**Background**

Cleanrooms in drug plants, laboratories and hospitals are disinfected between batches. Wiping by hand misses surfaces and exposes staff. Our customers want a hydrogen peroxide disinfection robot: a mains-fed machine that one person wheels into a room and leaves there. It fills the sealed room with peroxide vapour, then removes the vapour so that people can return.

**Goals**

- Treat rooms of 200 to 500 m³, with a dose adjustable from 4 to 16 g/min.
- Discharge all round, at least 1.1 m above the floor, over the benches.
- Carry 5 litres of 35% peroxide (5.7 kg) in the chemical supplier's bottle, 160 mm in diameter and 312 mm high. One person changes it without tools.
- Be started, watched and aborted from outside the room, and show and sound its state. It must not dose while the bottle is accessible.

**Constraints**

- Volume: 100 a year.
- Size over everything, with the wheels in any position: 700 mm wide, 800 mm long, 1,700 mm high.
- Mass without liquid: 85 kg at most.
- Supply: 230 V through a detachable cord with an IEC 60320 C13 connector; rated draw 1,650 W.
- It must not tip under a 120 N horizontal push at the grips, from any direction.
- Each grip carries a person leaning on it with 300 N.
- Whatever opens to reach the bottle takes 100 N at its free edge at the end of its travel.
- A leaking bottle's whole content stays inside, and can be drained without removing panels.
- Peroxide vapour reaches every surface, inside and out. No live part may be open to it.
- The maker has a general fabrication and machining shop with finishing, assembly and electrical test. Outside suppliers cover castings, mouldings, formed plastics, rubber, printed parts, gears and circuit boards.

## Design

**What the room asks of the machine**

The top dose sets the heat. At 16 g/min, 0.27 g/s of peroxide has to be warmed and evaporated at roughly 2.3 kJ/g, so about 610 W must reach the liquid. The vapour then has to stay vapour until it leaves the machine. Afterwards the same machine has to clean the air, so it needs two air paths.

An ultrasonic mist would need less power, but its droplets settle near the machine and wet the surfaces. I choose flash evaporation: peroxide drips on a hot floor in a stream of heated, filtered air.

**Heavy below, outlets above the benches**

Discharging straight from the cabinet's roof, at 980 mm, would miss the 1.1 m. I therefore put a 184 mm neck on the cabinet and a head on the neck, with the outlet centres at 1,300 mm. A single turning nozzle would need a drive and a rotating seal for hot vapour. Eight fixed outlets, 45 degrees apart, cover the circle without either. Four vapour nozzles sit between outlets, 90 degrees apart and tilted 36 degrees up, so the outlet air carries the vapour away.

The catalyst beds and particle filters are heavy and rarely touched, so they go lowest, between 153 and 418 mm. Above them stand the bottle in front, the evaporator under the neck and the electrical box behind.

A self-supporting folded cabinet would lose its strength whenever a panel came off. I use a welded 304 frame instead: 30 x 30 x 2 tube below, a 3 mm floor and four 30 x 30 x 1.5 posts. An aluminium deck, 3 mm thick, is screwed on top. All skins then lift off freely.

**Pushing it without tipping it**

The grips are 1,238 mm high. I take 65 kg, since a light machine tips first: 638 N. The castor swivels are 550 mm apart lengthways. With the wheels trailing inward by 30 mm, the tipping arm is 245 mm, and 638 x 245 / 1,238 = 126 N.

Sideways, swivels 213 mm from the centre would leave an arm of only 183 mm, which gives 94 N. The base beams therefore run out past the cabinet's rounded corners, 11 mm beyond its sides, and carry the swivels at 263 mm. The arm is then 233 mm, and 638 x 233 / 1,238 = 120 N. The brake pedals swing beyond the handles and meet door frames first. I accept that, since a machine that falls on somebody is worse than a scraped pedal. Over the released pedals it measures 2 x (263 + 81) = 688 mm. Pressed, they may reach 87 mm from the swivel at most, to be checked on the castor.

The handles are 28 x 2 tube in 304. A lean of 300 N at the far end of the straight grip, 232 mm from the upright, gives 70 N m. That is 70 MPa in the plain tube and about 150 MPa at the cross-drilled bolt hole, ignoring its welded sleeve.

**Peroxide from bottle to nozzle**

A gravity drip would change with the level in the bottle. A peristaltic pump meters by turns, and its pinched tube also acts as the valve. At 0.21 ml a turn, 17 to 68 rpm gives 4 to 16 g/min. I allow 0.5 N m for the three rollers; the stepper holds 1.2 N m. A load cell under the bottle checks the dose.

The evaporator is an aluminium cup with a 70 mm bore and a 22 mm floor, turned from bar so that heat spreads well. A 900 W band heater covers the 610 W. A 500 W heater warms the carrier air: 15 m³/h is 0.005 kg/s, and raising it by 100 K takes 500 W, which leaves no reserve: its heat losses have to be worked out before release.

Four convoluted PTFE hoses run up the neck. Rigid pipes would need the evaporator and the head to line up exactly; hoses take up tolerance and heat growth. They are lagged because a cold wall would make condensate. I estimate a hose wall above 80 °C against a dew point of 64 °C, to be tested.

The bottle bay is welded 316. Its tray holds 310 x 197 x 90 mm, or 5.5 litres, with that level still 10 mm below the load cell. It empties through a self-sealing coupling under the floor.

**Air for gassing, air for clearing**

While gassing, a 190 mm radial fan in the head draws room air through the side grilles and up the neck. For clearing, a flap opens and two 120 mm fans pull air through the skirt's slots, the beds and the filters.

At the fans' 180 Pa, even one half of the flap alone, 250 x 62 mm, sees 2.8 N at 31 mm, or 0.09 N m. The actuator gives 2 N m, which leaves plenty for the silicone lips. The fans and blower are bought with matched motors and bearings.

**The door at its stop**

The door has lift-off hinges, a push latch and a sensor that permits dosing. A push of 100 N at its free edge, 302 mm from the hinge line, becomes 430 N at a stop only 70 mm from it. The 3 mm stay meets its 8 mm pin at 430 / 24 = 18 MPa. Bosses on the bay's roof are screwed to the deck, so this force closes between hinges and pin there. Two box-tube stiles resist twist.

**Making a hundred a year**

At this volume, sheet parts are laser cut and folded, which asks for constant thickness and simple bends. Most solid round parts are turned. The head shells and top cover are vacuum formed in ABS; an injection tool that large makes no sense for a hundred sets. The outlet guards, 800 a year with thin ribs, are worth a small mould. Skins get powder coat, and the bay is coated after welding.

**Electricity in peroxide air**

The cabinet is on the head fan's suction side. The electrical box therefore has welded corners and a gasketed lid, the breaker has a sealed case, and the inlet and thermal cut-out wear silicone boots. So do the mains switch, the fuse holder and the 24 V controls in the fascia, whose terminals would otherwise stand open to the vapour. A cap closes the detector socket's pins while nothing is plugged in. Mains and signal cables leave the box through separate entries. The leads of the top cover and the head part at coded plugs. The 24 V supply gives 14.6 A against a peak of 12.6 A. One emergency stop cuts all drives and heaters. A radio module, a touch screen and a beacon with a sounder handle control and status.

**Building and servicing**

The frame comes first, then the partition with fans and flap, the evaporator, the bay, the electrical box, the door and the deck. Top cover, handles and head follow, and the skins go on last. The upper hose joints are made and leak tested on the bench. Bottle and pump tube are changed through the door. With the side panels off, neck and head lift off together after four screws, the lower hose clips and the head's plug.

**Check against the brief**

The model does not yet have the sealed heaters and 24 V devices that are required before release.

- Size: met with the pedals released, to be checked with them pressed. 632 mm wide over the handles, 688 mm over the pedals, about 712 mm long with the pedals swung out, 1,500 mm high.
- Mass: to be tested. I budget 65 kg; a sum over the pieces comes nearer 75 kg. Both are below 85 kg.
- Dose: met by the pump's range; evaporation at 16 g/min is to be tested.
- Rooms to 500 m³: to be tested. The clearing fans move 580 m³/h at most in free air, little over one air change an hour, so clearing a large room will be slow. The flow through beds and filters must be worked out, and the customer asked how long it may take.
- Discharge height: met, 1,268 mm at the outlets' lower edge.
- Bottle: met at the nominal 160 mm, in a 162 mm cup; the supplier must be asked for its tolerance. It lifts out after a clear bar, without tools.
- Remote control, status and door interlock: provided; radio range through cleanroom walls is to be tested.
- Rated draw: met. 900 + 500 + 7 A x 24 V = 1,568 W before supply losses; the 82 W left to 1,650 W cover those down to 67% efficiency. The C14 inlet takes the C13 cord. Short peaks with both heaters on exceed 1,700 W, so the controller must hold one off while the fans start.
- 120 N push: to be tested. Sideways 638 x 233 / 1,238 = 120 N at 65 kg, with nothing to spare, and 138 N at 75 kg. The finished machine must be weighed and its centre of mass found sideways: at 75 kg it may lie 31 mm off the middle, at 65 kg not at all. Lengthways 126 N needs the centre of mass within 12 mm of the middle, to be tested.
- 300 N lean: met on the straight grip, 150 MPa against a yield of about 205 MPa. At the tip of the curled end, 345 mm out, the bolt hole comes to about 220 MPa and relies on its welded sleeve, to be tested. The tube needs a 3 mm wall unless a sum with the sleeve clears it.
- 100 N on the open door: to be tested. I expect about 2 mm of movement at the grip. The stay's two M4 studs have to be worked out first.
- Spill: met, 5.5 litres against 5, drained from below with all panels on.
- No live part open to vapour: missed at the heaters and most 24 V devices, fans and blower among them, which are bought without a sealing class. Before release they must be bought with windings and terminals sealed against vapour; suppliers and prices have to be found. Box, breaker, inlet, cut-out and the fascia's controls are sealed, booted or capped; the life of those seals in peroxide is to be tested. Behind the start button's boot only 12 mm are left before the tray, so the fit of its leads is to be checked.
- Surfaces in vapour: not shown. The flap actuator's zinc-plated hub and the polyamide controls need resistant materials or proof from their makers.
- Volume: the processes suit 100 a year; not costed.

design.py (build123d, millimetres) builds the pieces and their assembly, and ends with product, the parts list, where each made piece names the folder of its shop programs. Its other words: bodies: what moves as one, the first standing still; joins: how the copies of a body hold; joints: a tree, each at 0 in the pose drawn; stops: copies that meet at the end of a range; rolls: how it runs on the floor; cables: drawn only; order: each copy with the way it comes from, and how far; show: about six seconds of the product at work; along: threaded on before the wire is fixed; carries: the load of its use; yearly: how many are made in a year; spec: the ratings, loads, sizes and flows of such a product; drives: what moves each axis; tools: tool points with their payload. Part 1 of 6:

FILE: design.py
"""Mobile hydrogen peroxide vapour generator for cleanrooms: pushed on castors, mains fed."""

import math
from functools import cache

from build123d import *


# ---------------------------------------------------------------- sheet and fasteners
THIN, SHEET, PLATE = 1, 2, 3
FOAM, FOAM_GAP = 3, 2  # gaskets are drawn free, and squeezed by a third
COAT = 0.08  # powder on each face of a panel: holes and catches leave room for it
SEALING_RING = {14: (18, 1.5), 24: (29, 2)}  # DIN 7603 A by thread: outside, thickness
CLEAR = {3: 3.4, 4: 4.5, 5: 5.5, 6: 6.6, 8: 9}
CLINCH_HOLE = {3: 4.2, 4: 5.4, 5: 6.4}
PITCH = {3: 0.5, 4: 0.7, 5: 0.8, 6: 1, 8: 1.25, 12: 1.75}
RIVNUT_HOLE, RIVNUT_HEAD = 7, 1
WELD_NUT_HOLE = 7  # takes the collar of a DIN 929 M5 nut
TOOTHED_T = 0.6  # DIN 6798 A washer for M5
CORNER_GAP = 0.1  # between folded walls that are welded corner to corner
CORE, SIGNAL, TWIN, MULTI = 2.8, 1.6, 3.2, 4.5  # 1.5 mm2 and 0.5 mm2 single cores, and sheathed cables; silicone insulated to the heaters

# ---------------------------------------------------------------- plan and levels of the cabinet
BODY_W = 548
BODY_D = 600
FACET_X, FACET_ANGLE, CORNER_R = 157, 8, 45
BASE_Z, CHASSIS_Z, BODY_Z, DECK_Z = 120, 150, 420, 980
FLOOR_Z = CHASSIS_Z + PLATE
PARTITION_Z = BODY_Z - SHEET
FRONT_Y, REAR_Y = -BODY_D / 2, BODY_D / 2
SEAM = 1
TAB_H, TAB_HOLE = 26, 15  # tabs that carry the skins

# ---------------------------------------------------------------- frame
BASE_W, BASE_RAIL_X, BEAM_WALL, TUBE_R = 570, 218, 2, 3
BEAM = CHASSIS_Z - BASE_Z
CASTOR_X = 263  # past the cabinet's corners, against tipping sideways
CASTOR_Y = 275
CASTOR_H, CASTOR_WHEEL, CASTOR_TREAD, CASTOR_TRAIL, CASTOR_STEM = 100, 75, 25, 30, 12
SOCKET_BOSS, SOCKET_SPIGOT, SOCKET_L, SOCKET_TAP = 26, 18, 49, 29
POST, POST_WALL, POST_X, POST_Y, POST_CAP = 30, 1.5, 226, 208, 6
POST_L = DECK_Z - POST_CAP - FLOOR_Z
POST_FACE = POST_Y + POST / 2
LEDGE, LEDGE_L, LEDGE_HOLE = 20, 430, 12
VENT_D = 4

# ---------------------------------------------------------------- catalyst compartment
CHANNEL_X, CHANNEL_W, CHANNEL_H, CHANNEL_L = 170, 78, 22, 440
CHANNEL_STUD_Y = (-180, -80, 180)
BED_T, FILTER_T, CASSETTE_L, CASSETTE_H = 45, 28, 444, 259
WALL_Y = POST_FACE + RIVNUT_HEAD
WALL_W, WALL_H = 2 * POST_X + POST, 263
WALL_SCREW_Z = (200, 370)
FAN_X, FAN_S, FAN_T, FAN_PITCH, FAN_BORE = 62, 120, 38, 105, 115.6
FLAP_Y, FLAP_Z, FLAP_W, FLAP_D, FLAP_H = 140, 490, 250, 124, 90
FLAP_SHAFT, FLAP_FLAT, FLAP_GAP, FLAP_LIP = 8, 2, 1.6, 4
FLAP_SHAFT_ENDS = (-131, 165)
FLAP_SCREW_X, FLAP_FOOT_X = (-90, 0, 90), 97
BUSH_D = 10
FOOT, FOOT_HOLE = 22, 13
ACTUATOR_EARS, ACTUATOR_DROP = 76, 20

# ---------------------------------------------------------------- skins, door and controls
SLOT_L, SLOT_W, SLOT_PITCH, SLOT_ROWS, SLOT_Y = 64, 6, 18, 10, (66, 140)  # air slots of the skirt
RETURN = 12
GRILLE, GRILLE_PROUD, GRILLE_Y, GRILLE_Z = 150, 13, 125, 584
GRILLE_CUT = 125
DOOR_W, DOOR_Z, DOOR_TOP, DOOR_DEPTH = 300, 533, 978, 25
DOOR_H = DOOR_TOP - DOOR_Z
DOOR_OPEN = 110
STILE_W, STILE_D, STILE_WALL, STILE_R, STILE_X, STILE_BEVEL = 20, 15, 2, 2.5, 131, 8
GRIP_Z, GRIP_L, GRIP_LIP = 810, 90, 8  # finger notch in the door's free edge
WINDOW_W, WINDOW_Z, WINDOW_TOP, WINDOW_R = 212, 553, 937, 55
PANE_T, PANE_LAP, TAPE_T = 3, 12, 1
FASCIA_H, FASCIA_FOOT, FASCIA_TOP = 110, 42, 20
CONTROL_Y, CONTROL_Z = FRONT_Y - THIN, 493
CONTROL_PLATE, CONTROL_PLATE_XZ, CONTROL_PLATE_R = (266, 72), (8, 487), 6
CONTROL_X = {"switch": -85, "fuse": -40, "start": 8, "lamp": 67, "socket": 117}
CONTROL_HOLE = {"fuse": 12.9, "start": 22.6, "lamp": 16.5, "socket": 16.5}  # coated, they are 12.7, 22.4 (IEC 60947-5-1) and 16.3
ROCKER_CUT, ROCKER_RELIEF = (30.4, 22.4), (35, 27)  # 30.2 x 22.2 in the coated control plate, and room for its barbs in the fascia
BARRIER_X, BARRIER_SIZE = -20, (46.5, 92)
INLET_CUT, INLET_SCREWS, INLET_X, INLET_Z = (27.7, 20.2), 40, 78, 470  # IEC 60320 C14
INLET_LAND, INLET_OPENING, BOOT_WALL, BOOT_GRIP = (64, 40), (56, 30), 1.5, 0.6
BREAKER_W, BREAKER_DEPTH, BREAKER_X, BREAKER_Z = 36, 72, -65, 486  # two modules to DIN 43880
BREAKER_CASE, BREAKER_CASE_Y, BREAKER_CASE_WALL, BREAKER_RAIL_L, BREAKER_RAIL_SCREWS = (64, 130), 240, 2.5, 57, 46
BREAKER_BASE_H, BREAKER_COVER_H, BREAKER_WINDOW, BREAKER_WINDOW_H = 45, 17, (50, 76), 25
BRACKET_W, BRACKET_H, BRACKET_FOOT, BRACKET_HOLES = 110, 98, 26, (80, 16)
HINGE_L, HINGE_W, HINGE_T, HINGE_KNUCKLE, HINGE_PIN, HINGE_PIN_L = 80, 26, 2, 7, 4, 18
HINGE_Z, HINGE_HOLE_Y, HINGE_HOLE_Z = (600, 920), 19, (10, 30)
HINGE_BAR_W, HINGE_BAR_T, HINGE_BAR_Y, HINGE_BAR_Z = 25, 8, FRONT_Y + 26, 520
STAY_R, STAY_RING, STAY_FROM, STAY_PAST, STAY_STUD_X = 70, (32, 81), 42, (-7, 14), (-108, -20)
STAY_PIN, STAY_PIN_L, STAY_PLAY, STAY_COLLAR, STAY_COLLAR_T = 8, 8, 1.2, 14, 3.2
LATCH_Y, LATCH_Z, DOOR_SENSOR_Z = FRONT_Y + SHEET + STILE_D, 760, 620

# ---------------------------------------------------------------- bottle bay and dosing
BAY_W, BAY_FRONT, BAY_BACK, BAY_H, BAY_FOOT, BAY_LIP = 310, FRONT_Y + 5, -52, 549, 26, 12
ROOF_BOSS_D, ROOF_BOSS_X, ROOF_BOSS_Y = 16, 140, (-210, -70)
TRAY_Y, TRAY_LIFT = FRONT_Y + 51, 2  # 5.5 litres stand 10 below the load cell
DRAIN_X, DRAIN_Y, DRAIN_D, DRAIN_BORE, DRAIN_HOSE_D, DRAIN_THREAD, DRAIN_SHANK = 80, TRAY_Y + 8, 10, 7, 14, 16, 12
SILL_Y, SILL_H, SILL_LIP, SILL_FALL = FRONT_Y + 7, 100, 7, 5
TRAY_Z = BODY_Z + TRAY_LIFT + THIN
BOTTLE_D, BOTTLE_Y, BOTTLE_Z, BOTTLE_SHOULDER, BOTTLE_H = 160, -157, 556, 212, 312
CAP_D, CAP_H, BOTTLE_NECK = 104, 30, 96
BAIL_SPAN, BAIL_RISE, BAIL_Z, BAIL_TURN = 136, 90, 266, 52
PLATFORM_D, PLATFORM_T, PLATFORM_RIM = 172, 7, 16
PLATFORM_DRAIN, PLATFORM_DRAIN_R, PLATFORM_DRAIN_ANGLES = 8, 74, (60, 120)
YOKE_Z, YOKE_PLAY, YOKE_BAND, YOKE_EAR_Y, YOKE_EAR_W = 704, 4, 26, -200, 30
GATE_L, GATE_W, GATE_T, GATE_PIN, GATE_PIN_L, GATE_PIN_X = 260, 24, 8, 8, 30, 118
GATE_Y = BOTTLE_Y - BOTTLE_D / 2 - YOKE_PLAY - GATE_W / 2
CELL_L, CELL_W, CELL_H, CELL_HOLES, CELL_ACROSS, CELL_PAD = 130, 30, 22, 106, 15, 2
CELL_Z = BOTTLE_Z - PLATFORM_T - CELL_H - 2 * CELL_PAD
BRIDGE_W, BRIDGE_D, BRIDGE_FOOT, BRIDGE_STUDS, OVERLOAD_L = 160, 50, 34, 204, 20
PUMP_Y, PUMP_Z, PUMP_S, PUMP_T, PUMP_TRACK = -140, 800, 64, 26, 20
PUMP_ROLLER, PUMP_GAP = 10, 2.7  # between roller and track the tube's two walls are squeezed 16%
NEMA_S, NEMA_PITCH, NEMA_PILOT = 56.4, 47.14, 38.1  # NEMA 23
HOSE_D, HOSE_BORE, HOSE_X, HOSE_Z, HOSE_BOW, FEED_D = 4.8, 1.6, 140, 928, 45, 3.2
BARB_L, BARB_FOOT, UNION_THREAD, UNION_THREAD_L, FERRULE_SEAT = 10, 5, 8, 18, 6
COUPLING_THREAD, COUPLING_THREAD_L, COUPLING_H, COUPLING_ELBOW = 12, 9, 16, 10

# ---------------------------------------------------------------- evaporator
STAND_T, STAND_W, STAND_Y, STAND_Z, STAND_DISC = 2, 140, (-62, 52), 720, 130
STAND_WINDOW, STAND_WINDOW_Z = (130, 60), 615
CASE_D, CASE_H, CASE_COVER_D = 118, 140, 126
SLEEVE_D, SLEEVE_BORE, SLEEVE_H, SLEEVE_FLOOR, SLEEVE_LIFT = 90, 70, 120, 22, 15
SLEEVE_Z = STAND_Z + SLEEVE_LIFT
SPACER_R, SPACER_ANGLES, LEAD_R, LEAD_ANGLE = 32, (30, 150, 270), 49, 210
SENSOR_R, PROBE_ANGLE, CUTOUT_ANGLE, CUTOUT_D, CUTOUT_L = 36, 330, 90, 16, 26
LID_T, LID_SPIGOT, LID_SCREW_R, LID_PLAY = 18, 12, 40, 0.1
LID_Z = SLEEVE_Z + SLEEVE_H
SEAL_CORD, SEAL_GROOVE_D, SEAL_GROOVE_W, SEAL_DROP = 3, 65, 4, 6
HEATER_D, HEATER_L, HEATER_NOSE, SPIGOT_D, AIR_PROBE_Z = 45, 163, 24, 24, 702
BLOWER_Z, BLOWER_OFFSET, BLOWER_SCREW_R, FILTER_WAY = 480, 28, 29, 68
FITTING_THREAD, FITTING_DEPTH, FITTING_HEX_H, PORT_D = 14, 12, 6, 10
INJECTOR_R, INJECTOR_THREAD, INJECTOR_TAP, INJECTOR_H = 26, 6, 10, 15
INJECTOR_COLLAR, INJECTOR_CORD, INJECTOR_GLAND = (13, 2), 1.5, (10, 1.15)  # diameter and height; the O-ring is squeezed 23%
FITTING_Z = LID_Z + LID_T + SEALING_RING[FITTING_THREAD][1]

# ---------------------------------------------------------------- electrical box
BOX_W, BOX_Z, BOX_H, BOX_Y, BOX_LIP = 266, 575, 375, 136, 20  # the lid passes between the side panels
BOX_SCREW_Z, BOX_EAR = (640, 860), 60
BOX_LID_PITCH, BOX_LID_EDGE, LID_SPACER_D = 120, 9, 8
BOX_GROMMET_HOLE, BOX_GROMMET_Y, BOX_GROMMET_Z = 32, 190, 700
LEAD_SOCKET_Z, LEAD_SOCKET_THREAD, LEAD_SOCKET_STEM, LEAD_SOCKET_H = {"cover": 910, "head": 855}, 20, 12, 20
LEAD_PLUG_THREAD, LEAD_PLUG_ELBOW, LEAD_PLUG_REACH = 23, 45, 48  # M23 circular connectors
SUPPLY_XZ, BOARD_XZ, RAIL_XZ = (18, 880), (50, 762), (-5, 648)
RELAY_XZ = ((-85, 788), (-85, 735))
BOARD_W, BOARD_H, BOARD_T, BOARD_LIFT = 150, 100, 1.6, 10
BOARD_HOLES = [(x, y) for x in (-70, 70) for y in (-45, 45)] + [(0, -30), (0, 30)]
BOARD_PLUGS = {
    "head fan": (55, 42), "supply": (33, 42), "screen": (16, 42), "stop": (-2, 43), "beacon": (-17, 42), "status": (-29, 42), "gas probe": (-45, 42),
    "pump": (58, -42), "blower": (42, -42), "flap": (23, -42), "fan 1": (9, -42), "fan 2": (-2, -42), "door": (-13, -42), "front": (-30, -42), "load cell": (-51, -42),
    "sleeve probe": (-68, 24), "air probe": (-68, 12), "radio": (-68, -3), "relay 1": (68, 22), "relay 2": (68, 10), "contactor": (68, -2),
}
RAIL_W, RAIL_H, RAIL_L, RAIL_SCREWS = 35, 7.5, 200, 180  # top-hat rail, EN 60715
MODULE_X = {"filter": -42, "contactor": 4, "terminals": 50}

# ---------------------------------------------------------------- top cover, screen and handles
SHELL_T = 3
COVER_Z = DECK_Z + SEAM
COVER_RIM = ((2, 0), (1.5, 9), (-9, 17))  # how far the rim bead stands out of the plan, at each height
COVER_DRAFT, COVER_EDGE_R, RIM_R = 4, 9, (5, 3)
SHOULDER_H, CONSOLE_H, CONSOLE_W, CONSOLE_R, CONSOLE_SLOPE = 66, 119, 338, 12, 10
CONSOLE_KNEES = (-130, 155)
COVER_BOSS_D, COVER_BOSS_XY, COVER_BOSS_TAP = 22, (215, 90), 14
POD_W, POD_D, POD_Y, POD_H, POD_WEDGE, POD_WALL = 208, 140, -206, 18, 8, 2.5
POD_SCREWS = [(x, y) for x in (-95, 95) for y in (-35, 45)]
SCREEN_BEZEL, SCREEN_GLASS = (182, 120), (154, 86)
SCREEN_CUT, SCREEN_DEPTH, SCREEN_WELL, SCREEN_WELL_R, SCREEN_WELL_Y = (165, 105), 30, (172, 116), 6, -205
PLATE_SIZE, PLATE_Z, BAR_SIZE, BAR_Z = (104, 42), 1043, (96, 12), 1013
STOP_Y, STOP_HOLE = 225, 22.5
GAS_PROBE_X, GAS_PROBE_HOLE, GAS_PROBE_THREAD, GAS_PROBE_SEAT = -65, 20.5, 12, (6, 16)  # in the room's air, behind the neck
HAND_NOTCH_W, HAND_NOTCH_Y, DECK_TAB_X, DECK_TAB_W, DECK_GROMMET_HOLE = 120, 210, 85, 44, 40
RADIO_SIZE, RADIO_XY = (26, 61, 18), (124, 40)
HANDLE_D, HANDLE_WALL, HANDLE_R, HANDLE_TOP, HANDLE_SPLAY = 28, 2, 84, 1238, 18
HANDLE_GRIP, HANDLE_CURL, HANDLE_END, HANDLE_HOLE = 148, 88, 56, 31.5
HANDLE_Z, HANDLE_BOLT_Z = 860, (885, 940)
HANDLE_Y = -POST_Y + POST / 2 + HANDLE_D / 2
BOLT_SLEEVE_D, BOLT_SLEEVE_HOLE = 12, 12.1

# ---------------------------------------------------------------- neck and head
NECK_Y, NECK_D, NECK_T = 20, 184, 1.5
NECK_BORE, NECK_FLANGE, NECK_PCD, NECK_BOLTS, NECK_BOLT_TURN = 144, 6, 164, 6, 15
NECK_Z, NECK_LUG = DECK_Z + PLATE, 18
NECK_COLLAR_D, CLAMP_RING_D = 212, 178
HEAD_Z, HEAD_TURN, HEAD_SEAM, OUTLETS, NOZZLES = 1300, 13, 1.1, 8, 4
HEAD_R, CROWN_R, CROWN_H, BOWL_AXIS, BOWL_H = 198, 90, 76, 126, 112
NECK_L = HEAD_Z - BOWL_H - NECK_Z - 2 * NECK_FLANGE
SNOUT_PROFILE = ((110, 66), (160, 66), (220, 52), (232, 40))  # distance from the head's axis, radius
SNOUT_RADII, SNOUT_END, SNOUT_BLEND = (200, 8), 224, 14
SNOUT_TRIM, SEAM_TAPE_T = 227, 1.5
COLLAR_D, COLLAR_H = 99, 10
COLLAR_LAND, COLLAR_SEAT, COLLAR_PLAY = 1, 4, 0.4
BACKING_D, BACKING_NOSE, BACKING_L = 95, 2.5, 12
BEZEL_D, BEZEL_T, BEZEL_BORE = 84, 3, 64
BEZEL_THREAD, BEZEL_L, BEZEL_THREAD_L, FINE_PITCH = 72, 15, 11, 1.5
BEZEL_PIN, BEZEL_PIN_R = 3, 38.5
GUARD_D, GUARD_HUB, GUARD_SPOKES, GUARD_WALL, GUARD_DRAFT = 69.5, 7, 6, 2, 1
NOZZLE_R, NOZZLE_H, NOZZLE_TILT, NOZZLE_D, NOZZLE_L = 186, 35, 36, 30, 25
NOZZLE_GAP, NOZZLE_HOLE, NOZZLE_WASHER = 3, 22, (28, 4)
# along a nozzle's axis, from the shell's outside
NOZZLE_SEAL_Z, NOZZLE_SEAT, NOZZLE_TIP = -11, -14, -24
PORT_MOUTH, PORT_TAP, PORT_DRILL, PORT_BACK, PORT_TAIL = -7, -25.5, -28, -31, -37
PORT_BODY, PORT_BORE, PORT_SPIGOT, NOZZLE_PLAY, NOZZLE_THREAD, NOZZLE_RELIEF = 22, 18, 16, 0.2, 16, (13.6, 2.5)
NOZZLE_CORD, NOZZLE_GROOVE = 2, (14.7, 2.7)  # for an O-ring 14 x 2, squeezed 17%
PORT_STAND_W, PORT_STAND_KNEE, PORT_STAND_R, PORT_FOOT, PORT_FOOT_HOLE = 30, 22, 157, (25, 58), (141, 21)
PIPE_D, PIPE_BORE, PIPE_BEND_R, PIPE_R, PIPE_OUT_R, PIPE_KNEE_Z, PIPE_SLOPE = 16, 13, 25, 24, 128, 1224, 14
TAIL_L, TAIL_BORE, BARBS, BARB_PITCH, BARB_RISE, CLIP_W, CLIP_GAP = 19, 9, 3, 5, 0.5, 9, 3  # the tails that the hoses are clipped on
PIPE_Z = FITTING_Z + FITTING_HEX_H + 1
LAGGING_D, LAGGING_GAP, LAGGING_GRIP, PORT_LAGGING_D, PORT_LAGGING_L = 24, 16, 0.4, 34, 22
FAN_DECK_D, FAN_LEG, FAN_POST, FAN_POST_R, FAN_CABLE_R, FAN_CABLE_ANGLE = 324, 40, 80, 115, 107, 112
BOWL_Z = HEAD_Z - BOWL_H + SHELL_T
FAN_DECK_Z = BOWL_Z + SHEET + FAN_LEG
MOTOR_PLATE_Z = FAN_DECK_Z + SHEET + FAN_POST
MOTOR_PLATE_HUB, MOTOR_PLATE_ARM, MOTOR_PCD, LEAD_HOLE = 110, 30, 58, 16
IMPELLER_D, IMPELLER_H, IMPELLER_EYE, IMPELLER_BLADES = 190, 62, 128, 7
BEACON_D, BEACON_BASE, BEACON_LENS, BEACON_POST_R = 97, 39, 85, 40
SOUNDER_SLOT, SOUNDER_SLOTS, SOUNDER_PITCH = (4, 12), 6, 6
BEACON_Z = HEAD_Z + CROWN_H
BEACON_POST = BEACON_Z - SHELL_T - MOTOR_PLATE_Z - PLATE

UP, DOWN, LEFT, RIGHT, FRONT, REAR = (0, 0, 1), (0, 0, -1), (-1, 0, 0), (1, 0, 0), (0, -1, 0), (0, 1, 0)
SIDES = (-1, 1)
ON = (Align.CENTER, Align.CENTER, Align.MIN)
UNDER = (Align.CENTER, Align.CENTER, Align.MAX)


# ================================================================ drawing aids
def sin(angle):
    return math.sin(math.radians(angle))


def cos(angle):
    return math.cos(math.radians(angle))


def tan(angle):
    return math.tan(math.radians(angle))


def at(point, way, x=None):
    """A place whose z points along way."""
    return Location(Plane(point, x or (RIGHT if abs(way[0]) < 0.9 else REAR), way))


def round_about(radius, angles, z=0):
    return [Rot(0, 0, a) * Pos(radius, 0, z) for a in angles]


def behind(places, grip):
    """The places of the nuts for these screws."""
    return [place * Pos(0, 0, -grip) * Rot(180, 0, 0) for place in places]


def beside(points, by):
    """The polyline that runs parallel to points, on their left."""
    ways = [(Vector(b) - Vector(a)).normalized() for a, b in zip(points, points[1:])]
    normals = [Vector(-u.Y - v.Y, u.X + v.X) / (1 + u.dot(v)) for u, v in zip([ways[0], *ways], [*ways, ways[-1]])]
    return [(p[0] + n.X * by, p[1] + n.Y * by) for p, n in zip(points, normals)]


def bent_section(points, t, radii=None):
    """The section of a bent sheet about its middle line; inside radii are one thickness unless given."""
    radii = radii or [t] * (len(points) - 2)
    turns = [math.copysign(1, (Vector(b) - Vector(a)).cross(Vector(c) - Vector(b)).Z) for a, b, c in zip(points, points[1:], points[2:])]
    with BuildSketch() as section:
        with BuildLine():
            left, right = (FilletPolyline(*beside(points, s * t / 2), radius=[r + t / 2 * (1 - s * turn) for r, turn in zip(radii, turns)]) for s in (1, -1))
            Line(left @ 0, right @ 0)
            Line(left @ 1, right @ 1)
        make_face()
    return section.sketch


def fold(plane, points, t, span, radii=None):
    """Adds a bent strip: its section lies in plane, and it spans the third axis."""
    way = Vector(*(abs(v) for v in plane.z_dir))
    extrude(Pos(way * min(span)) * (plane * bent_section(points, t, radii)), abs(span[1] - span[0]), dir=way)


def tab(plane, side, face, t, tip, span, z=0):
    """Adds a flange to the plate that lies on z: its outside is at face, its edge at tip."""
    middle = side * (face - t / 2)
    fold(plane, [(middle - side * (2 * t + 8), z + t / 2), (middle, z + t / 2), (middle, tip)], t, span)


def folded_tray(wide, high, z, tip, middle=0):
    """Adds a tray whose floor lies on z. Its walls meet corner to corner and are welded shut there; the beads are not drawn"""
    edge, short = 2 * SHEET, SHEET + CORNER_GAP
    with BuildSketch(Plane((0, middle, z))) as floor:
        Rectangle(wide - 2 * edge, high - 2 * edge)
    extrude(floor.sketch, SHEET)
    for side in SIDES:
        tab(Plane.XZ, side, wide / 2, SHEET, tip, [middle + j * (high / 2 - short) for j in SIDES], z)
        tab(Plane.YZ, side, high / 2 + side * middle, SHEET, tip, [i * (wide / 2 - short) for i in SIDES], z)
    with Locations([(i * wide / 2, middle + j * high / 2, z + SHEET / 2) for i in SIDES for j in SIDES]):
        Box(2 * edge + 1, 2 * edge + 1, 3 * SHEET, mode=Mode.SUBTRACT)  # relief where two bends meet


def pierce(places, d, origin=Location(), depth=8):
    """Holes at these places of the product, in the piece that stands at origin."""
    with Locations([origin.inverse() * place * Pos(0, 0, 1) for place in places]):
        Cylinder(d / 2, depth + 1, align=UNDER, mode=Mode.SUBTRACT)


def turned(*points):
    """Adds a solid of revolution about z, from its outline in radius and height."""
    with BuildSketch(Plane.XZ) as outline:
        Polygon(*points, align=None)
    revolve(outline.sketch, Axis.Z)


def hexagon(across, z, height):
    with BuildSketch(Plane.XY.offset(z)) as outline:
        RegularPolygon(across / 2, 6, major_radius=False)
    return extrude(outline.sketch, height, mode=Mode.PRIVATE)


def barbs(d):
    """A hose tail's outline in radius and height, from its shoulder to its tip."""
    roots = [TAIL_L - BARB_PITCH * k for k in range(BARBS, 0, -1)]
    return [(d / 2, 0), *[point for z in roots for point in ((d / 2, z), (d / 2 + BARB_RISE, z + BARB_RISE))], (d / 2 - 0.3, TAIL_L)]


def hose_tail(d):
    with BuildPart() as tail:
        turned((0, 0), *barbs(d), (0, TAIL_L))
    return tail.part


CORNER_Y = BODY_D / 2 - (BODY_W / 2 - FACET_X) * tan(FACET_ANGLE)
FLANK = [(FACET_X, FRONT_Y), (BODY_W / 2, -CORNER_Y), (BODY_W / 2, CORNER_Y), (FACET_X, REAR_Y)]


def plan(inset=0, knee_r=0):
    """The cabinet's outline: flat front and back, angled facets and round corners."""
    right = beside([(0, FRONT_Y), *FLANK, (0, REAR_Y)], inset)[1:-1]
    with BuildSketch() as outline:
        Polygon(*right, *[(-x, -y) for x, y in right], align=None)
        fillet([v for v in outline.vertices() if abs(v.X) > FACET_X + 20], CORNER_R - inset)
        if knee_r:
            fillet([v for v in outline.vertices() if abs(v.X) < FACET_X + 20], knee_r - inset)
    return outline.sketch


def window(lap=0):
    """The door's window: a half round above, two round corners below."""
    half, top = WINDOW_W / 2 + lap, WINDOW_TOP - DOOR_Z - WINDOW_W / 2
    with BuildSketch() as outline:
        with BuildLine():
            low = WINDOW_Z - DOOR_Z - lap
            FilletPolyline((-half, top), (-half, low), (half, low), (half, top), radius=WINDOW_R + lap)
            CenterArc((0, top), half, 0, 180)
        make_face()
    return outline.sketch


# ================================================================ where things stand
def core(z):
    """On the neck's axis, turned so that x points at a vapour nozzle."""
    return Pos(0, NECK_Y, z) * Rot(0, 0, HEAD_TURN - 180 / OUTLETS)


def on_box(xz, lift=0):
    """On the inside of the electrical box's back."""
    return at((xz[0], BOX_Y + SHEET + lift, xz[1]), REAR, LEFT)


def on_cover_front(z):
    out, foot = COVER_RIM[-1]
    return Pos(0, FRONT_Y - out + (z - COVER_Z - foot) * tan(COVER_DRAFT), z) * Rot(90 - COVER_DRAFT, 0, 0)


def on_console(y):
    knee = min(CONSOLE_KNEES, key=lambda k: abs(k - y))
    return Pos(0, y, COVER_Z + CONSOLE_H - abs(y - knee) * tan(CONSOLE_SLOPE)) * Rot(math.copysign(CONSOLE_SLOPE, -y), 0, 0)


CHASSIS_AT, PARTITION_AT, BODY_AT, DECK_AT, COVER_AT = (Pos(0, 0, z) for z in (CHASSIS_Z, PARTITION_Z, BODY_Z, DECK_Z, COVER_Z))
HALF_TURNS = [Rot(0, 0, 0), Rot(0, 0, 180)]
QUARTERS, DIAGONALS = (0, 90, 180, 270), (45, 135, 225, 315)
CASTOR_PLACES = [Pos(i * CASTOR_X, j * CASTOR_Y, CASTOR_H) * Rot(0, 0, 90) for j in SIDES for i in SIDES]
FRONT_POSTS = [Pos(i * POST_X, -POST_Y, FLOOR_Z) for i in SIDES]
REAR_POSTS = [Pos(i * POST_X, POST_Y, FLOOR_Z) for i in SIDES]
LEDGE_PLACES = [turn * at((POST_X + POST / 2, 0, PARTITION_Z), DOWN, REAR) for turn in HALF_TURNS]
LOW_CHANNELS = [Pos(i * CHANNEL_X, 0, FLOOR_Z) for i in SIDES]
HIGH_CHANNELS = [Pos(i * CHANNEL_X, 0, PARTITION_Z) * Rot(0, 180, 0) for i in SIDES]
WALL_PLACES = [turn * at((0, -WALL_Y, (FLOOR_Z + PARTITION_Z) / 2), FRONT) for turn in HALF_TURNS]
FAN_PLACES = [Pos(i * FAN_X, FLAP_Y, PARTITION_Z) * Rot(0, 180, 0) for i in SIDES]
FLAP_BOX_AT, FLAP_AT = Pos(0, FLAP_Y, BODY_Z), Pos(0, FLAP_Y, FLAP_Z)
ACTUATOR_AT = at((FLAP_W / 2 + SHEET, FLAP_Y, FLAP_Z), RIGHT)
DOOR_AT, FASCIA_AT, REAR_AT = at((0, FRONT_Y, DOOR_Z), FRONT), Pos(0, FRONT_Y, BODY_Z), Pos(0, REAR_Y, BODY_Z)
DOOR_AXIS = (-(DOOR_W + BAY_W) / 4, FRONT_Y - 1)
HINGE_PLACES = [Pos(*DOOR_AXIS, z) for z in HINGE_Z]
STILE_PLACES = [Pos(i * STILE_X, FRONT_Y + SHEET + STILE_D / 2, DOOR_Z + DOOR_H / 2) for i in SIDES]
HINGE_BAR_AT = Pos(-BAY_W / 2 - THIN - HINGE_BAR_T / 2, HINGE_BAR_Y, HINGE_BAR_Z)
STAY_AT = Pos(*DOOR_AXIS, DOOR_TOP - SHEET - PLATE)
STAY_PIN_AT = Pos(DOOR_AXIS[0] + STAY_R * cos(STAY_FROM), DOOR_AXIS[1] + STAY_R * sin(STAY_FROM), DECK_Z - STAY_PIN_L)
CONTROL_AT = {name: at((x, CONTROL_Y, CONTROL_Z), FRONT) for name, x in CONTROL_X.items()}
CONTROL_PLATE_AT = at((CONTROL_PLATE_XZ[0], FRONT_Y, CONTROL_PLATE_XZ[1]), FRONT)
BARRIER_AT = at((BARRIER_X, FRONT_Y + SHEET, BODY_Z + SHEET), RIGHT)
INLET_AT = at((INLET_X, REAR_Y - SHEET, INLET_Z), REAR, LEFT)
BRACKET_AT, BREAKER_CASE_AT = Pos(BREAKER_X, BREAKER_CASE_Y, BODY_Z), at((BREAKER_X, BREAKER_CASE_Y, BREAKER_Z), REAR, UP)
BREAKER_AT = BREAKER_CASE_AT * Pos(0, 0, BREAKER_CASE_WALL)
GRILLE_PLACES = [turn * at((BODY_W / 2, j * GRILLE_Y, GRILLE_Z), RIGHT) for turn in HALF_TURNS for j in SIDES]
BAY_SIDE = BAY_W / 2 + THIN
BRIDGE_AT, CELL_AT, PLATFORM_AT, BOTTLE_AT = (Pos(0, BOTTLE_Y, z) for z in (TRAY_Z, CELL_Z, BOTTLE_Z - PLATFORM_T, BOTTLE_Z))
PUMP_AT = at((BAY_W / 2, PUMP_Y, PUMP_Z), LEFT, FRONT)
PUMP_MOTOR_AT = PUMP_AT * Pos(0, 0, -THIN)
LATCH_AT = at((BAY_W / 2, LATCH_Y, LATCH_Z), LEFT, FRONT)
DOOR_SENSOR_AT = at((BAY_W / 2, FRONT_Y + DOOR_DEPTH - 4, DOOR_SENSOR_Z), LEFT)
DOOR_MAGNET_AT = at((DOOR_W / 2 - SHEET, FRONT_Y + DOOR_DEPTH - 6, DOOR_SENSOR_Z), LEFT)
UNION_AT = at((HOSE_X, BAY_BACK, HOSE_Z), FRONT)
DRAIN_STUB_AT, DRAIN_AT = (at((DRAIN_X, DRAIN_Y, z), DOWN) for z in (TRAY_Z, CHASSIS_Z))
CAP_TOP = BOTTLE_H + 3
COUPLING_AT = BOTTLE_AT * Pos(0, 0, CAP_TOP)
ELBOW_BARB_AT = COUPLING_AT * at((COUPLING_ELBOW, 0, COUPLING_H + COUPLING_ELBOW / 2), RIGHT)
YOKE_AT, GATE_AT = Pos(0, 0, YOKE_Z), Pos(0, GATE_Y, YOKE_Z + SHEET)
GATE_PINS = [Pos(i * GATE_PIN_X, GATE_Y, YOKE_Z) for i in SIDES]
ROOF_BOSSES = [Pos(i * ROOF_BOSS_X, y, BODY_Z + BAY_H + SHEET) for i in SIDES for y in ROOF_BOSS_Y]
STAND_AT, STAND_TOP_AT = Pos(0, NECK_Y, BODY_Z), Pos(0, NECK_Y, STAND_Z - STAND_T)
BLOWER_AT = at((STAND_T - STAND_W / 2, NECK_Y - BLOWER_OFFSET, BLOWER_Z), RIGHT)
INJECTOR_AT = core(LID_Z + LID_T) * round_about(INJECTOR_R, [45])[0]
FERRULE_NUTS = [behind([UNION_AT], UNION_THREAD_L - FERRULE_SEAT)[0], INJECTOR_AT * Pos(0, 0, INJECTOR_H - FERRULE_SEAT)]
AIR_HEATER_AT = core(SLEEVE_Z - SEALING_RING[HEATER_NOSE][1])
PROBE_AT, CUTOUT_AT = (core(SLEEVE_Z) * place * Rot(180, 0, 0) for place in round_about(SENSOR_R, [PROBE_ANGLE, CUTOUT_ANGLE]))
AIR_PROBE_AT = at((HEATER_D / 2 - 6, NECK_Y, AIR_PROBE_Z), RIGHT)
LEAD_AT = core(STAND_Z) * round_about(LEAD_R, [LEAD_ANGLE])[0]
BOX_AT = at((0, BOX_Y, BOX_Z + BOX_H / 2), REAR)
BOX_FACE = WALL_Y + SHEET
BOX_LID_AT = at((0, BOX_FACE, BOX_Z + BOX_H / 2), REAR)
BOX_FLANGE_AT = BOX_LID_AT * Pos(0, 0, -SHEET)
LEAD_SOCKETS = {name: at((BOX_W / 2, BOX_GROMMET_Y, z), RIGHT, FRONT) for name, z in LEAD_SOCKET_Z.items()}
SUPPLY_AT, BOARD_AT, RAIL_AT = on_box(SUPPLY_XZ), on_box(BOARD_XZ, BOARD_LIFT - SHEET), on_box(RAIL_XZ)
RELAY_PLACES = [on_box(xz) * Rot(0, 0, 180) for xz in RELAY_XZ]
MODULE_AT = {name: on_box((x, RAIL_XZ[1])) for name, x in MODULE_X.items()}
GAS_PROBE_AT = on_console(STOP_Y) * Pos(GAS_PROBE_X, 0, 0)
RADIO_AT = at((*RADIO_XY, COVER_Z + CONSOLE_H - SHELL_T), DOWN)
POD_AT, STOP_AT = on_console(POD_Y), on_console(STOP_Y)
SCREEN_ON_POD = Pos(0, 0, POD_H) * Rot(POD_WEDGE, 0, 0)
HANDLE_PLACES = [Pos(i * POST_X, HANDLE_Y, HANDLE_Z) for i in SIDES]
HEAD_AT = Pos(0, NECK_Y, HEAD_Z) * Rot(0, 0, HEAD_TURN)
BOWL_AT = HEAD_AT * Rot(180, 0, 0)
OUTLET_PLACES = [HEAD_AT * Rot(0, 0, 360 / OUTLETS * k) * at((SNOUT_END, 0, 0), RIGHT) for k in range(OUTLETS)]
PIPE_PLACES = [core(PIPE_Z) * place for place in round_about(PIPE_R, QUARTERS)]
NOZZLE_PLACES = [core(HEAD_Z) * place * Rot(0, 90 - NOZZLE_TILT, 0) for place in round_about(NOZZLE_R, QUARTERS, NOZZLE_H)]
PORT_STANDS = [core(FAN_DECK_Z + SHEET) * place for place in round_about(0, QUARTERS)]
NECK_FOOT_AT = Pos(0, NECK_Y, NECK_Z)
NECK_BOLT_ANGLES = [NECK_BOLT_TURN + 360 / NECK_BOLTS * k for k in range(NECK_BOLTS)]

# grommets
PARTITION_GROMMET = Pos(110, 30, BODY_Z)
DECK_GROMMET = Pos(BOX_W / 2 + LEAD_PLUG_ELBOW, 95, NECK_Z)
FAN_GROMMET = core(FAN_DECK_Z + SHEET) * round_about(FAN_CABLE_R, [FAN_CABLE_ANGLE])[0]
FASCIA_GROMMETS = [at((i * BAY_SIDE, FRONT_Y + 32, 460), (i, 0, 0)) for i in SIDES]
BAY_GROMMET = at((120, BAY_BACK + THIN, 600), REAR)
BOX_GROMMETS = [at((i * BOX_W / 2, BOX_GROMMET_Y, BOX_GROMMET_Z), (i, 0, 0)) for i in SIDES]

# screws, by the face that their heads bear on
SKIRT_X = BODY_W / 2 - SHEET
SKIRT_SCREWS_LOW, SKIRT_SCREWS_HIGH = ([at((i * SKIRT_X, y, z), (i, 0, 0)) for i in SIDES for y in (-175, -22, 22, 175)] for z in (CHASSIS_Z + TAB_HOLE + 2, BODY_Z - TAB_HOLE))
SIDE_SCREWS_LOW, SIDE_SCREWS_HIGH = ([at((i * BODY_W / 2, j * 100, z), (i, 0, 0)) for i in SIDES for j in SIDES] for z in (PARTITION_Z + TAB_HOLE, NECK_Z - TAB_HOLE - 2))
REAR_SCREWS_LOW, REAR_SCREWS_HIGH = ([at((i * x, REAR_Y, z), REAR) for i in SIDES] for x, z in ((115, PARTITION_Z + TAB_HOLE), (DECK_TAB_X, NECK_Z - TAB_HOLE - 2)))
INLET_SCREW_PLACES = [INLET_AT * Pos(i * INLET_SCREWS / 2, 0, 3) for i in SIDES]
BRACKET_SCREWS = [BRACKET_AT * Pos(i * BRACKET_HOLES[0] / 2, BRACKET_HOLES[1], SHEET) for i in SIDES]
BREAKER_CASE_SCREWS = [BREAKER_AT * Pos(i * BREAKER_RAIL_SCREWS / 2, 0, 1) for i in SIDES]
WALL_SCREWS = [at((i * POST_X, j * (WALL_Y + SHEET), z), (0, j, 0)) for j in SIDES for i in SIDES for z in WALL_SCREW_Z]
BOX_SCREWS = [at((i * POST_X, BOX_FACE, z), REAR) for i in SIDES for z in BOX_SCREW_Z]
RIVNUTS = [place * Pos(0, 0, -SHEET - RIVNUT_HEAD) for place in WALL_SCREWS + BOX_SCREWS]
PARTITION_SCREWS = [Pos(i * (POST_X + POST / 2 + LEDGE_HOLE), j * 140, BODY_Z) for i in SIDES for j in SIDES]
DECK_SCREWS = [Pos(i * POST_X, j * POST_Y, NECK_Z) for j in SIDES for i in SIDES] + [Pos(i * ROOF_BOSS_X, y, NECK_Z) for i in SIDES for y in ROOF_BOSS_Y]
LOW_STUDS, HIGH_STUDS = ([place * Pos(0, y, SHEET) * Rot(180, 0, 0) for place in channels for y in CHANNEL_STUD_Y] for channels in (LOW_CHANNELS, HIGH_CHANNELS))
BAY_STUDS = [place for place in HIGH_STUDS if place.position.Y < BAY_BACK]
FREE_STUDS = [place for place in HIGH_STUDS if place.position.Y > BAY_BACK]
PARTITION_EARTHS = {  # every earth core has a stud, tag and nut of its own
    "mains": Pos(135, REAR_Y - 60, PARTITION_Z), "to box": Pos(-135, REAR_Y - 64, PARTITION_Z), "to rear": Pos(130, REAR_Y - 28, PARTITION_Z) * HALF_TURNS[1],
    "to fascia": Pos(-215, FRONT_Y + 50, PARTITION_Z) * HALF_TURNS[1], "to controls": Pos(-215, FRONT_Y + 26, PARTITION_Z) * HALF_TURNS[1],
    **{f"to {side}": turn * Pos(POST_X + 9, 0, PARTITION_Z) * Rot(0, 0, 90) for side, turn in zip(("right", "left"), HALF_TURNS)},
}
EARTH_AT = PARTITION_EARTHS | {
    "fascia": Pos(-60, FRONT_Y + FASCIA_FOOT - 14, BODY_Z), "controls": at((-62, FRONT_Y, BODY_Z + 45), REAR), "rear": at((132, REAR_Y, BODY_Z + 50), FRONT, DOWN),
    **{side: turn * at((BODY_W / 2, 0, BODY_Z + 50), LEFT) for side, turn in zip(("right", "left"), HALF_TURNS)},
    "door": at((-106, FRONT_Y + 15, DOOR_Z), UP, (1, -1, 0)), "bay": at((-BAY_W / 2 - SHEET, FRONT_Y + 58, 860), RIGHT, UP),
}
EARTH_STUDS = EARTH_AT | {"controls": EARTH_AT["controls"] * Pos(0, 0, -THIN)}  # this one stands in the control plate and passes through the fascia
FAN_SCREWS = [Pos(i * FAN_X, FLAP_Y, BODY_Z) * place for i in SIDES for place in GridLocations(FAN_PITCH, FAN_PITCH, 2, 2).local_locations]
FLAP_BOX_SCREWS = [Pos(i * 110, FLAP_Y + j * (FLAP_D / 2 + FOOT_HOLE), BODY_Z + SHEET) for j in SIDES for i in SIDES]
FLAP_SCREWS = [FLAP_AT * Pos(x, 0, FLAP_SHAFT / 2 - FLAP_FLAT + SHEET) for x in FLAP_SCREW_X]
BUSH_PLACES = [at((i * FLAP_W / 2, FLAP_Y, FLAP_Z), (-i, 0, 0)) for i in SIDES]
ACTUATOR_STUDS = [ACTUATOR_AT * Pos(j * ACTUATOR_EARS / 2, -ACTUATOR_DROP, -SHEET) for j in SIDES]
FASCIA_SCREWS = [at((i * 120, FRONT_Y + FASCIA_FOOT - 10, PARTITION_Z), DOWN) for i in SIDES]
HINGE_DOOR_SCREWS = [at((-DOOR_W / 2 - HINGE_T, DOOR_AXIS[1] + HINGE_HOLE_Y, z + up), LEFT) for z in HINGE_Z for up in HINGE_HOLE_Z]
HINGE_BAY_SCREWS = [at((HINGE_T - BAY_W / 2, DOOR_AXIS[1] + HINGE_HOLE_Y, z - down), RIGHT) for z in HINGE_Z for down in HINGE_HOLE_Z]
STAY_STUDS = [at((x, FRONT_Y + 15, DOOR_TOP), DOWN) for x in STAY_STUD_X]
STAY_PIN_SCREW = STAY_PIN_AT * Pos(0, 0, STAY_PIN_L + PLATE)
LATCH_SCREWS = [LATCH_AT * Pos(-x, 0, -THIN) * Rot(180, 0, 0) for x in (36, 70)]
BRIDGE_STUD_PLACES = [BRIDGE_AT * Pos(i * BRIDGE_STUDS / 2, 0, -THIN) for i in SIDES]
CELL_SCREWS = [at((CELL_HOLES / 2, BOTTLE_Y + j * CELL_ACROSS / 2, CELL_Z - PLATE), DOWN) for j in SIDES]
PLATFORM_SCREWS = [Pos(-CELL_HOLES / 2, BOTTLE_Y + j * CELL_ACROSS / 2, BOTTLE_Z) for j in SIDES]
OVERLOAD_SCREW = at((10 - CELL_HOLES / 2, BOTTLE_Y, CELL_Z + CELL_PAD - 0.5 - OVERLOAD_L), DOWN)  # 0.5 under the cell's free end
OVERLOAD_NUT = at((OVERLOAD_SCREW.position.X, BOTTLE_Y, CELL_Z - PLATE), DOWN)
PUMP_SCREWS = [PUMP_MOTOR_AT * place * Pos(0, 0, -5) * Rot(180, 0, 0) for place in GridLocations(NEMA_PITCH, NEMA_PITCH, 2, 2).local_locations]
PUMP_COVER_SCREWS = [PUMP_AT * Pos(i * 24, -24, PUMP_T + 2) for i in SIDES]
STAND_SCREWS = [STAND_AT * Pos(i * (STAND_W / 2 + FOOT_HOLE - 1), y, STAND_T) for i in SIDES for y in (STAND_Y[0] + 15, STAND_Y[1] - 15)]
SPACER_PLACES = [core(STAND_Z) * place for place in round_about(SPACER_R, SPACER_ANGLES)]
SLEEVE_SCREWS = behind(SPACER_PLACES, STAND_T)
LID_SCREWS = [core(LID_Z + LID_T) * place for place in round_about(LID_SCREW_R, DIAGONALS)]
BLOWER_SCREWS = behind([BLOWER_AT * place for place in round_about(BLOWER_SCREW_R, (90, 210, 330))], STAND_T)
SUPPLY_SCREWS = behind([SUPPLY_AT * place for place in GridLocations(150, 50, 2, 2).local_locations], SHEET)
RELAY_SCREWS = [place * Pos(i * 23.8, 0, 3) for place in RELAY_PLACES for i in SIDES]
RAIL_SCREW_PLACES = [RAIL_AT * Pos(i * RAIL_SCREWS / 2, 0, 1) for i in SIDES]
BOARD_SCREWS = [BOARD_AT * Pos(x, y, BOARD_T) for x, y in BOARD_HOLES]
BOX_LID_X, BOX_LID_Z = (size / 2 + BOX_LIP - BOX_LID_EDGE for size in (BOX_W, BOX_H))
BOX_LID_SCREWS = [BOX_LID_AT * Pos(*point, FOAM_GAP + SHEET) for j in SIDES for k in (-1, 0, 1) for point in ((k * BOX_LID_PITCH, j * BOX_LID_Z), (j * BOX_LID_X, k * BOX_LID_PITCH))]
NECK_SCREWS = behind([NECK_FOOT_AT * place for place in round_about(NECK_PCD / 2, DIAGONALS)], PLATE)  # all four lie behind the bay, open to a key from below
PORT_STAND_SCREWS = [place * Pos(PORT_FOOT_HOLE[0], j * PORT_FOOT_HOLE[1], SHEET) for place in PORT_STANDS for j in SIDES]
FAN_LEGS = [core(BOWL_Z + SHEET) * place for place in round_about(NECK_PCD / 2, NECK_BOLT_ANGLES)]
FAN_DECK_SCREWS = [place * Pos(0, 0, FAN_LEG + SHEET + THIN) for place in FAN_LEGS]
FAN_POSTS = [core(FAN_DECK_Z + SHEET) * place for place in round_about(FAN_POST_R, DIAGONALS)]
FAN_POST_SCREWS = behind(FAN_POSTS, SHEET) + [place * Pos(0, 0, FAN_POST + PLATE) for place in FAN_POSTS]
MOTOR_SCREWS = [core(MOTOR_PLATE_Z + PLATE) * place for place in round_about(MOTOR_PCD / 2, QUARTERS)]
BEACON_POSTS = [core(MOTOR_PLATE_Z + PLATE) * place for place in round_about(BEACON_POST_R, DIAGONALS)]
BEACON_SCREWS = [place * Pos(0, 0, BEACON_POST + SHELL_T + 3) for place in BEACON_POSTS]
COVER_BOSSES = [Pos(i * COVER_BOSS_XY[0], j * COVER_BOSS_XY[1], NECK_Z) for i in SIDES for j in SIDES]
COVER_SCREWS = behind(COVER_BOSSES, PLATE)
POD_SCREW_PLACES = behind([POD_AT * Pos(x, y, 0) for x, y in POD_SCREWS], SHELL_T)
HANDLE_BOLTS = [at((i * POST_X, HANDLE_Y + HANDLE_D / 2, z), REAR) for i in SIDES for z in HANDLE_BOLT_Z]
HANDLE_NUTS = behind(HANDLE_BOLTS, HANDLE_D + POST)
PARTITION_NUTS = behind(SKIRT_SCREWS_HIGH + SIDE_SCREWS_LOW + REAR_SCREWS_LOW + FLAP_BOX_SCREWS + BRACKET_SCREWS, 2 * SHEET) + behind(STAND_SCREWS, STAND_T + SHEET)
FASCIA_NUTS = behind(FASCIA_SCREWS, 2 * SHEET)

FRAME_NUTS = behind(SKIRT_SCREWS_LOW + PARTITION_SCREWS, SHEET + PLATE)
DECK_NUTS = behind(SIDE_SCREWS_HIGH + REAR_SCREWS_HIGH, SHEET + PLATE)
BOX_NUTS = behind(RELAY_SCREWS, 3 + SHEET) + behind(RAIL_SCREW_PLACES, 1 + SHEET)
BOX_FLANGE_NUTS = behind(BOX_LID_SCREWS, FOAM_GAP + 2 * SHEET)
BRACKET_NUTS = behind(BREAKER_CASE_SCREWS, 1 + BREAKER_CASE_WALL + SHEET)
HINGE_NUTS = behind(HINGE_DOOR_SCREWS, HINGE_T + SHEET)
FAN_DECK_NUTS = behind(PORT_STAND_SCREWS, 2 * SHEET)
BEACON_POST_NUTS = behind(BEACON_POSTS, PLATE)


# ================================================================ welded frame
def square_tube(side, wall, length, plane):
    with BuildSketch(plane) as section:
        RectangleRounded(side, side, TUBE_R)
        RectangleRounded(side - 2 * wall, side - 2 * wall, TUBE_R - wall, mode=Mode.SUBTRACT)
    extrude(section.sketch, length)


BEAM_L, BASE_RAIL_L = BASE_W - 2 * SHEET, 2 * CASTOR_Y - BEAM
SOCKET_HOLE = SOCKET_SPIGOT + 0.5
SOCKET_DROP = BASE_Z - CASTOR_H


def make_base_beam():
    with BuildPart() as beam:
        square_tube(BEAM, BEAM_WALL, BEAM_L, Plane.YZ.offset(-BEAM_L / 2))
        pierce([at((i * CASTOR_X, 0, -BEAM / 2), DOWN) for i in SIDES], SOCKET_HOLE, depth=BEAM)
    return beam.part


def make_base_rail():
    with BuildPart() as rail:
        square_tube(BEAM, BEAM_WALL, BASE_RAIL_L, Plane.YZ.offset(-BASE_RAIL_L / 2))
        pierce([at((0, 0, -BEAM / 2), DOWN)], VENT_D)
    return rail.part


def make_beam_cap():
    with BuildPart() as cap:
        with BuildSketch():
            RectangleRounded(BEAM - BEAM_WALL, BEAM - BEAM_WALL, TUBE_R)
        extrude(amount=SHEET)
    return cap.part


def make_castor_socket():
    """A bung that is welded through both walls of its beam, tapped M12 for the castor's stem."""
    with BuildPart() as socket:
        Cylinder(SOCKET_BOSS / 2, SOCKET_DROP, align=ON)
        Cylinder(SOCKET_SPIGOT / 2, SOCKET_L, align=ON)
        chamfer(socket.edges().sort_by(Axis.Z)[-1], 0.5)
        blind_hole([at((0, 0, 0), DOWN)], CASTOR_STEM, SOCKET_TAP, Location())
    return socket.part


def make_chassis():
    with BuildPart() as chassis:
        extrude(plan(11), PLATE)
        for side in SIDES:
            tab(Plane.XZ, side, SKIRT_X - SHEET, PLATE, TAB_H + 2, (-195, 195))
        pierce(SKIRT_SCREWS_LOW, WELD_NUT_HOLE, CHASSIS_AT, 6)
        pierce([place * Pos(0, 0, 6) for place in LOW_STUDS], CLEAR[6], CHASSIS_AT)
        pierce([DRAIN_AT], DRAIN_THREAD + 0.5, CHASSIS_AT)
    return chassis.part


def post(origin):
    square_tube(POST, POST_WALL, POST_L, Plane.XY)
    pierce(RIVNUTS, RIVNUT_HOLE, origin)


def make_front_post():
    with BuildPart() as tube:
        post(FRONT_POSTS[0])
        pierce(HANDLE_NUTS, BOLT_SLEEVE_HOLE, FRONT_POSTS[0], POST + 1)
    return tube.part


def bolt_sleeve(length):
    """Welded through a tube, so that the handle bolt doesn't crush it."""
    Cylinder(BOLT_SLEEVE_D / 2, length, align=UNDER)
    Cylinder(CLEAR[8] / 2, length, align=UNDER, mode=Mode.SUBTRACT)


def make_post_sleeve():
    with BuildPart() as sleeve:
        bolt_sleeve(POST)
    return sleeve.part


def make_rear_post():
    with BuildPart() as tube:
        post(REAR_POSTS[0])
    return tube.part


def make_post_cap():
    with BuildPart() as cap:
        with BuildSketch():
            RectangleRounded(POST - POST_WALL, POST - POST_WALL, TUBE_R)
            Circle(5 / 2, mode=Mode.SUBTRACT)
        extrude(amount=POST_CAP)
    return cap.part


def make_ledge():
    """Angle 20 x 20 x 3 that ties a front to a rear post and carries the partition."""
    with BuildPart() as ledge:
        with BuildSketch(Plane.YZ):
            Polygon((0, 0), (LEDGE, 0), (LEDGE, PLATE), (PLATE, PLATE), (PLATE, LEDGE), (0, LEDGE), align=None)
        extrude(amount=LEDGE_L / 2, both=True)
        pierce(PARTITION_SCREWS, WELD_NUT_HOLE, LEDGE_PLACES[0])
    return ledge.part


# ================================================================ catalyst compartment
def make_cassette_channel():
    with BuildPart() as channel:
        x = (CHANNEL_W - SHEET) / 2
        fold(Plane.XZ, [(-x, CHANNEL_H), (-x, SHEET / 2), (x, SHEET / 2), (x, CHANNEL_H)], SHEET, (-CHANNEL_L / 2, CHANNEL_L / 2))
        pierce([Pos(0, y, SHEET) for y in CHANNEL_STUD_Y], 5)
    return channel.part


def make_plenum_wall():
    with BuildPart() as wall:
        with BuildSketch():
            RectangleRounded(WALL_W, WALL_H, 4)
        extrude(amount=SHEET)
        pierce(WALL_SCREWS, CLEAR[6], WALL_PLACES[0])
    return wall.part


def make_plenum_gasket():
    """Its sides are squeezed on the cassettes' ends; its top and bottom edges bear on partition and chassis."""
    with BuildPart() as gasket:
        with BuildSketch():
            RectangleRounded(2 * CHANNEL_X + CHANNEL_W - 2, PARTITION_Z - FLOOR_Z + 1, 4)
            RectangleRounded(2 * CHANNEL_X - CHANNEL_W, WALL_H - 30, 4, mode=Mode.SUBTRACT)
        extrude(amount=FOAM)
    return gasket.part


def make_partition():
    """Parts the catalyst compartment from the generator above it; its tabs carry skirt, panels and the mains inlet."""
    with BuildPart() as partition:
        with BuildSketch():
            add(plan(9))
            with GridLocations(2 * POST_X, 2 * POST_Y, 2, 2):
                RectangleRounded(POST + 4, POST + 4, 2, mode=Mode.SUBTRACT)
            with Locations([(i * FAN_X, FLAP_Y) for i in SIDES]):
                Circle(FAN_BORE / 2, mode=Mode.SUBTRACT)
        extrude(amount=SHEET)
        for side in SIDES:
            for span in ((-195, -155), (-42, 42), (155, 195)):
                tab(Plane.XZ, side, SKIRT_X - SHEET, SHEET, SHEET - TAB_H, span)
            for span in ((-125, -75), (75, 125)):
                tab(Plane.XZ, side, BODY_W / 2 - SHEET, SHEET, TAB_H, span)
        tab(Plane.YZ, 1, BODY_D / 2 - SHEET, SHEET, INLET_Z - PARTITION_Z + INLET_LAND[1] / 2, (-135, 135))
        with BuildSketch(Plane.XZ.offset(-REAR_Y)):  # the rear tab is cut down beside the inlet
            with Locations((0, TAB_H)):
                Rectangle(BAY_W, 3 * TAB_H, align=(Align.CENTER, Align.MIN))
            with Locations((INLET_X, INLET_Z - PARTITION_Z)):
                Rectangle(INLET_LAND[0], 6 * TAB_H, mode=Mode.SUBTRACT)
                Rectangle(*INLET_CUT)
        extrude(amount=3 * SHEET, mode=Mode.SUBTRACT)
        pierce(INLET_SCREW_PLACES, CLEAR[3], PARTITION_AT)
        pierce([Pos(DRAIN_X, DRAIN_Y, BODY_Z)], DRAIN_HOSE_D, PARTITION_AT)
        pierce(PARTITION_NUTS, CLINCH_HOLE[5], PARTITION_AT, 3)
        pierce(PARTITION_SCREWS + [place * Pos(0, 0, 2 * SHEET) for place in HIGH_STUDS], CLEAR[6], PARTITION_AT)
        pierce(FAN_SCREWS, CLEAR[4], PARTITION_AT)
        pierce(FASCIA_SCREWS, CLEAR[5], PARTITION_AT)
        pierce([place * Pos(0, 0, SHEET) for place in PARTITION_EARTHS.values()], 5, PARTITION_AT)
        pierce([PARTITION_GROMMET], 12, PARTITION_AT)
    return partition.part


def make_flap_housing():
    """Back and both ends of the duct over the aeration fans."""
    with BuildPart() as housing:
        x, y = (FLAP_W + SHEET) / 2, (FLAP_D + SHEET) / 2
        for side in SIDES:
            fold(Plane.XY, [(side * (x - 12), y), (side * x, y), (side * x, -FLAP_D / 2 - SHEET)], SHEET, (0, FLAP_H))
        with Locations((0, FLAP_D / 2 - SHEET - 1, 0)):  # relief between the ends' bends and the foot's
            Box(2 * FLAP_W, FOOT, 2 * SHEET + 0.5, align=(Align.CENTER, Align.MIN, Align.MIN), mode=Mode.SUBTRACT)
        with BuildSketch(Plane.XZ.offset(-FLAP_D / 2)):
            with Locations((0, 2 * SHEET)):
                Rectangle(FLAP_W - 2 * SHEET, FLAP_H - 2 * SHEET, align=(Align.CENTER, Align.MIN))
        extrude(amount=-SHEET)
        fold(Plane.YZ, [(y, 12), (y, SHEET / 2), (FLAP_D / 2 + FOOT, SHEET / 2)], SHEET, (3 - FLAP_W / 2, FLAP_W / 2 - 3))
        pierce(FLAP_BOX_SCREWS, CLEAR[5], FLAP_BOX_AT)
        pierce(BUSH_PLACES, BUSH_D, FLAP_BOX_AT)
        pierce([place * Pos(0, 0, SHEET) for place in ACTUATOR_STUDS], 5, FLAP_BOX_AT)
    return housing.part
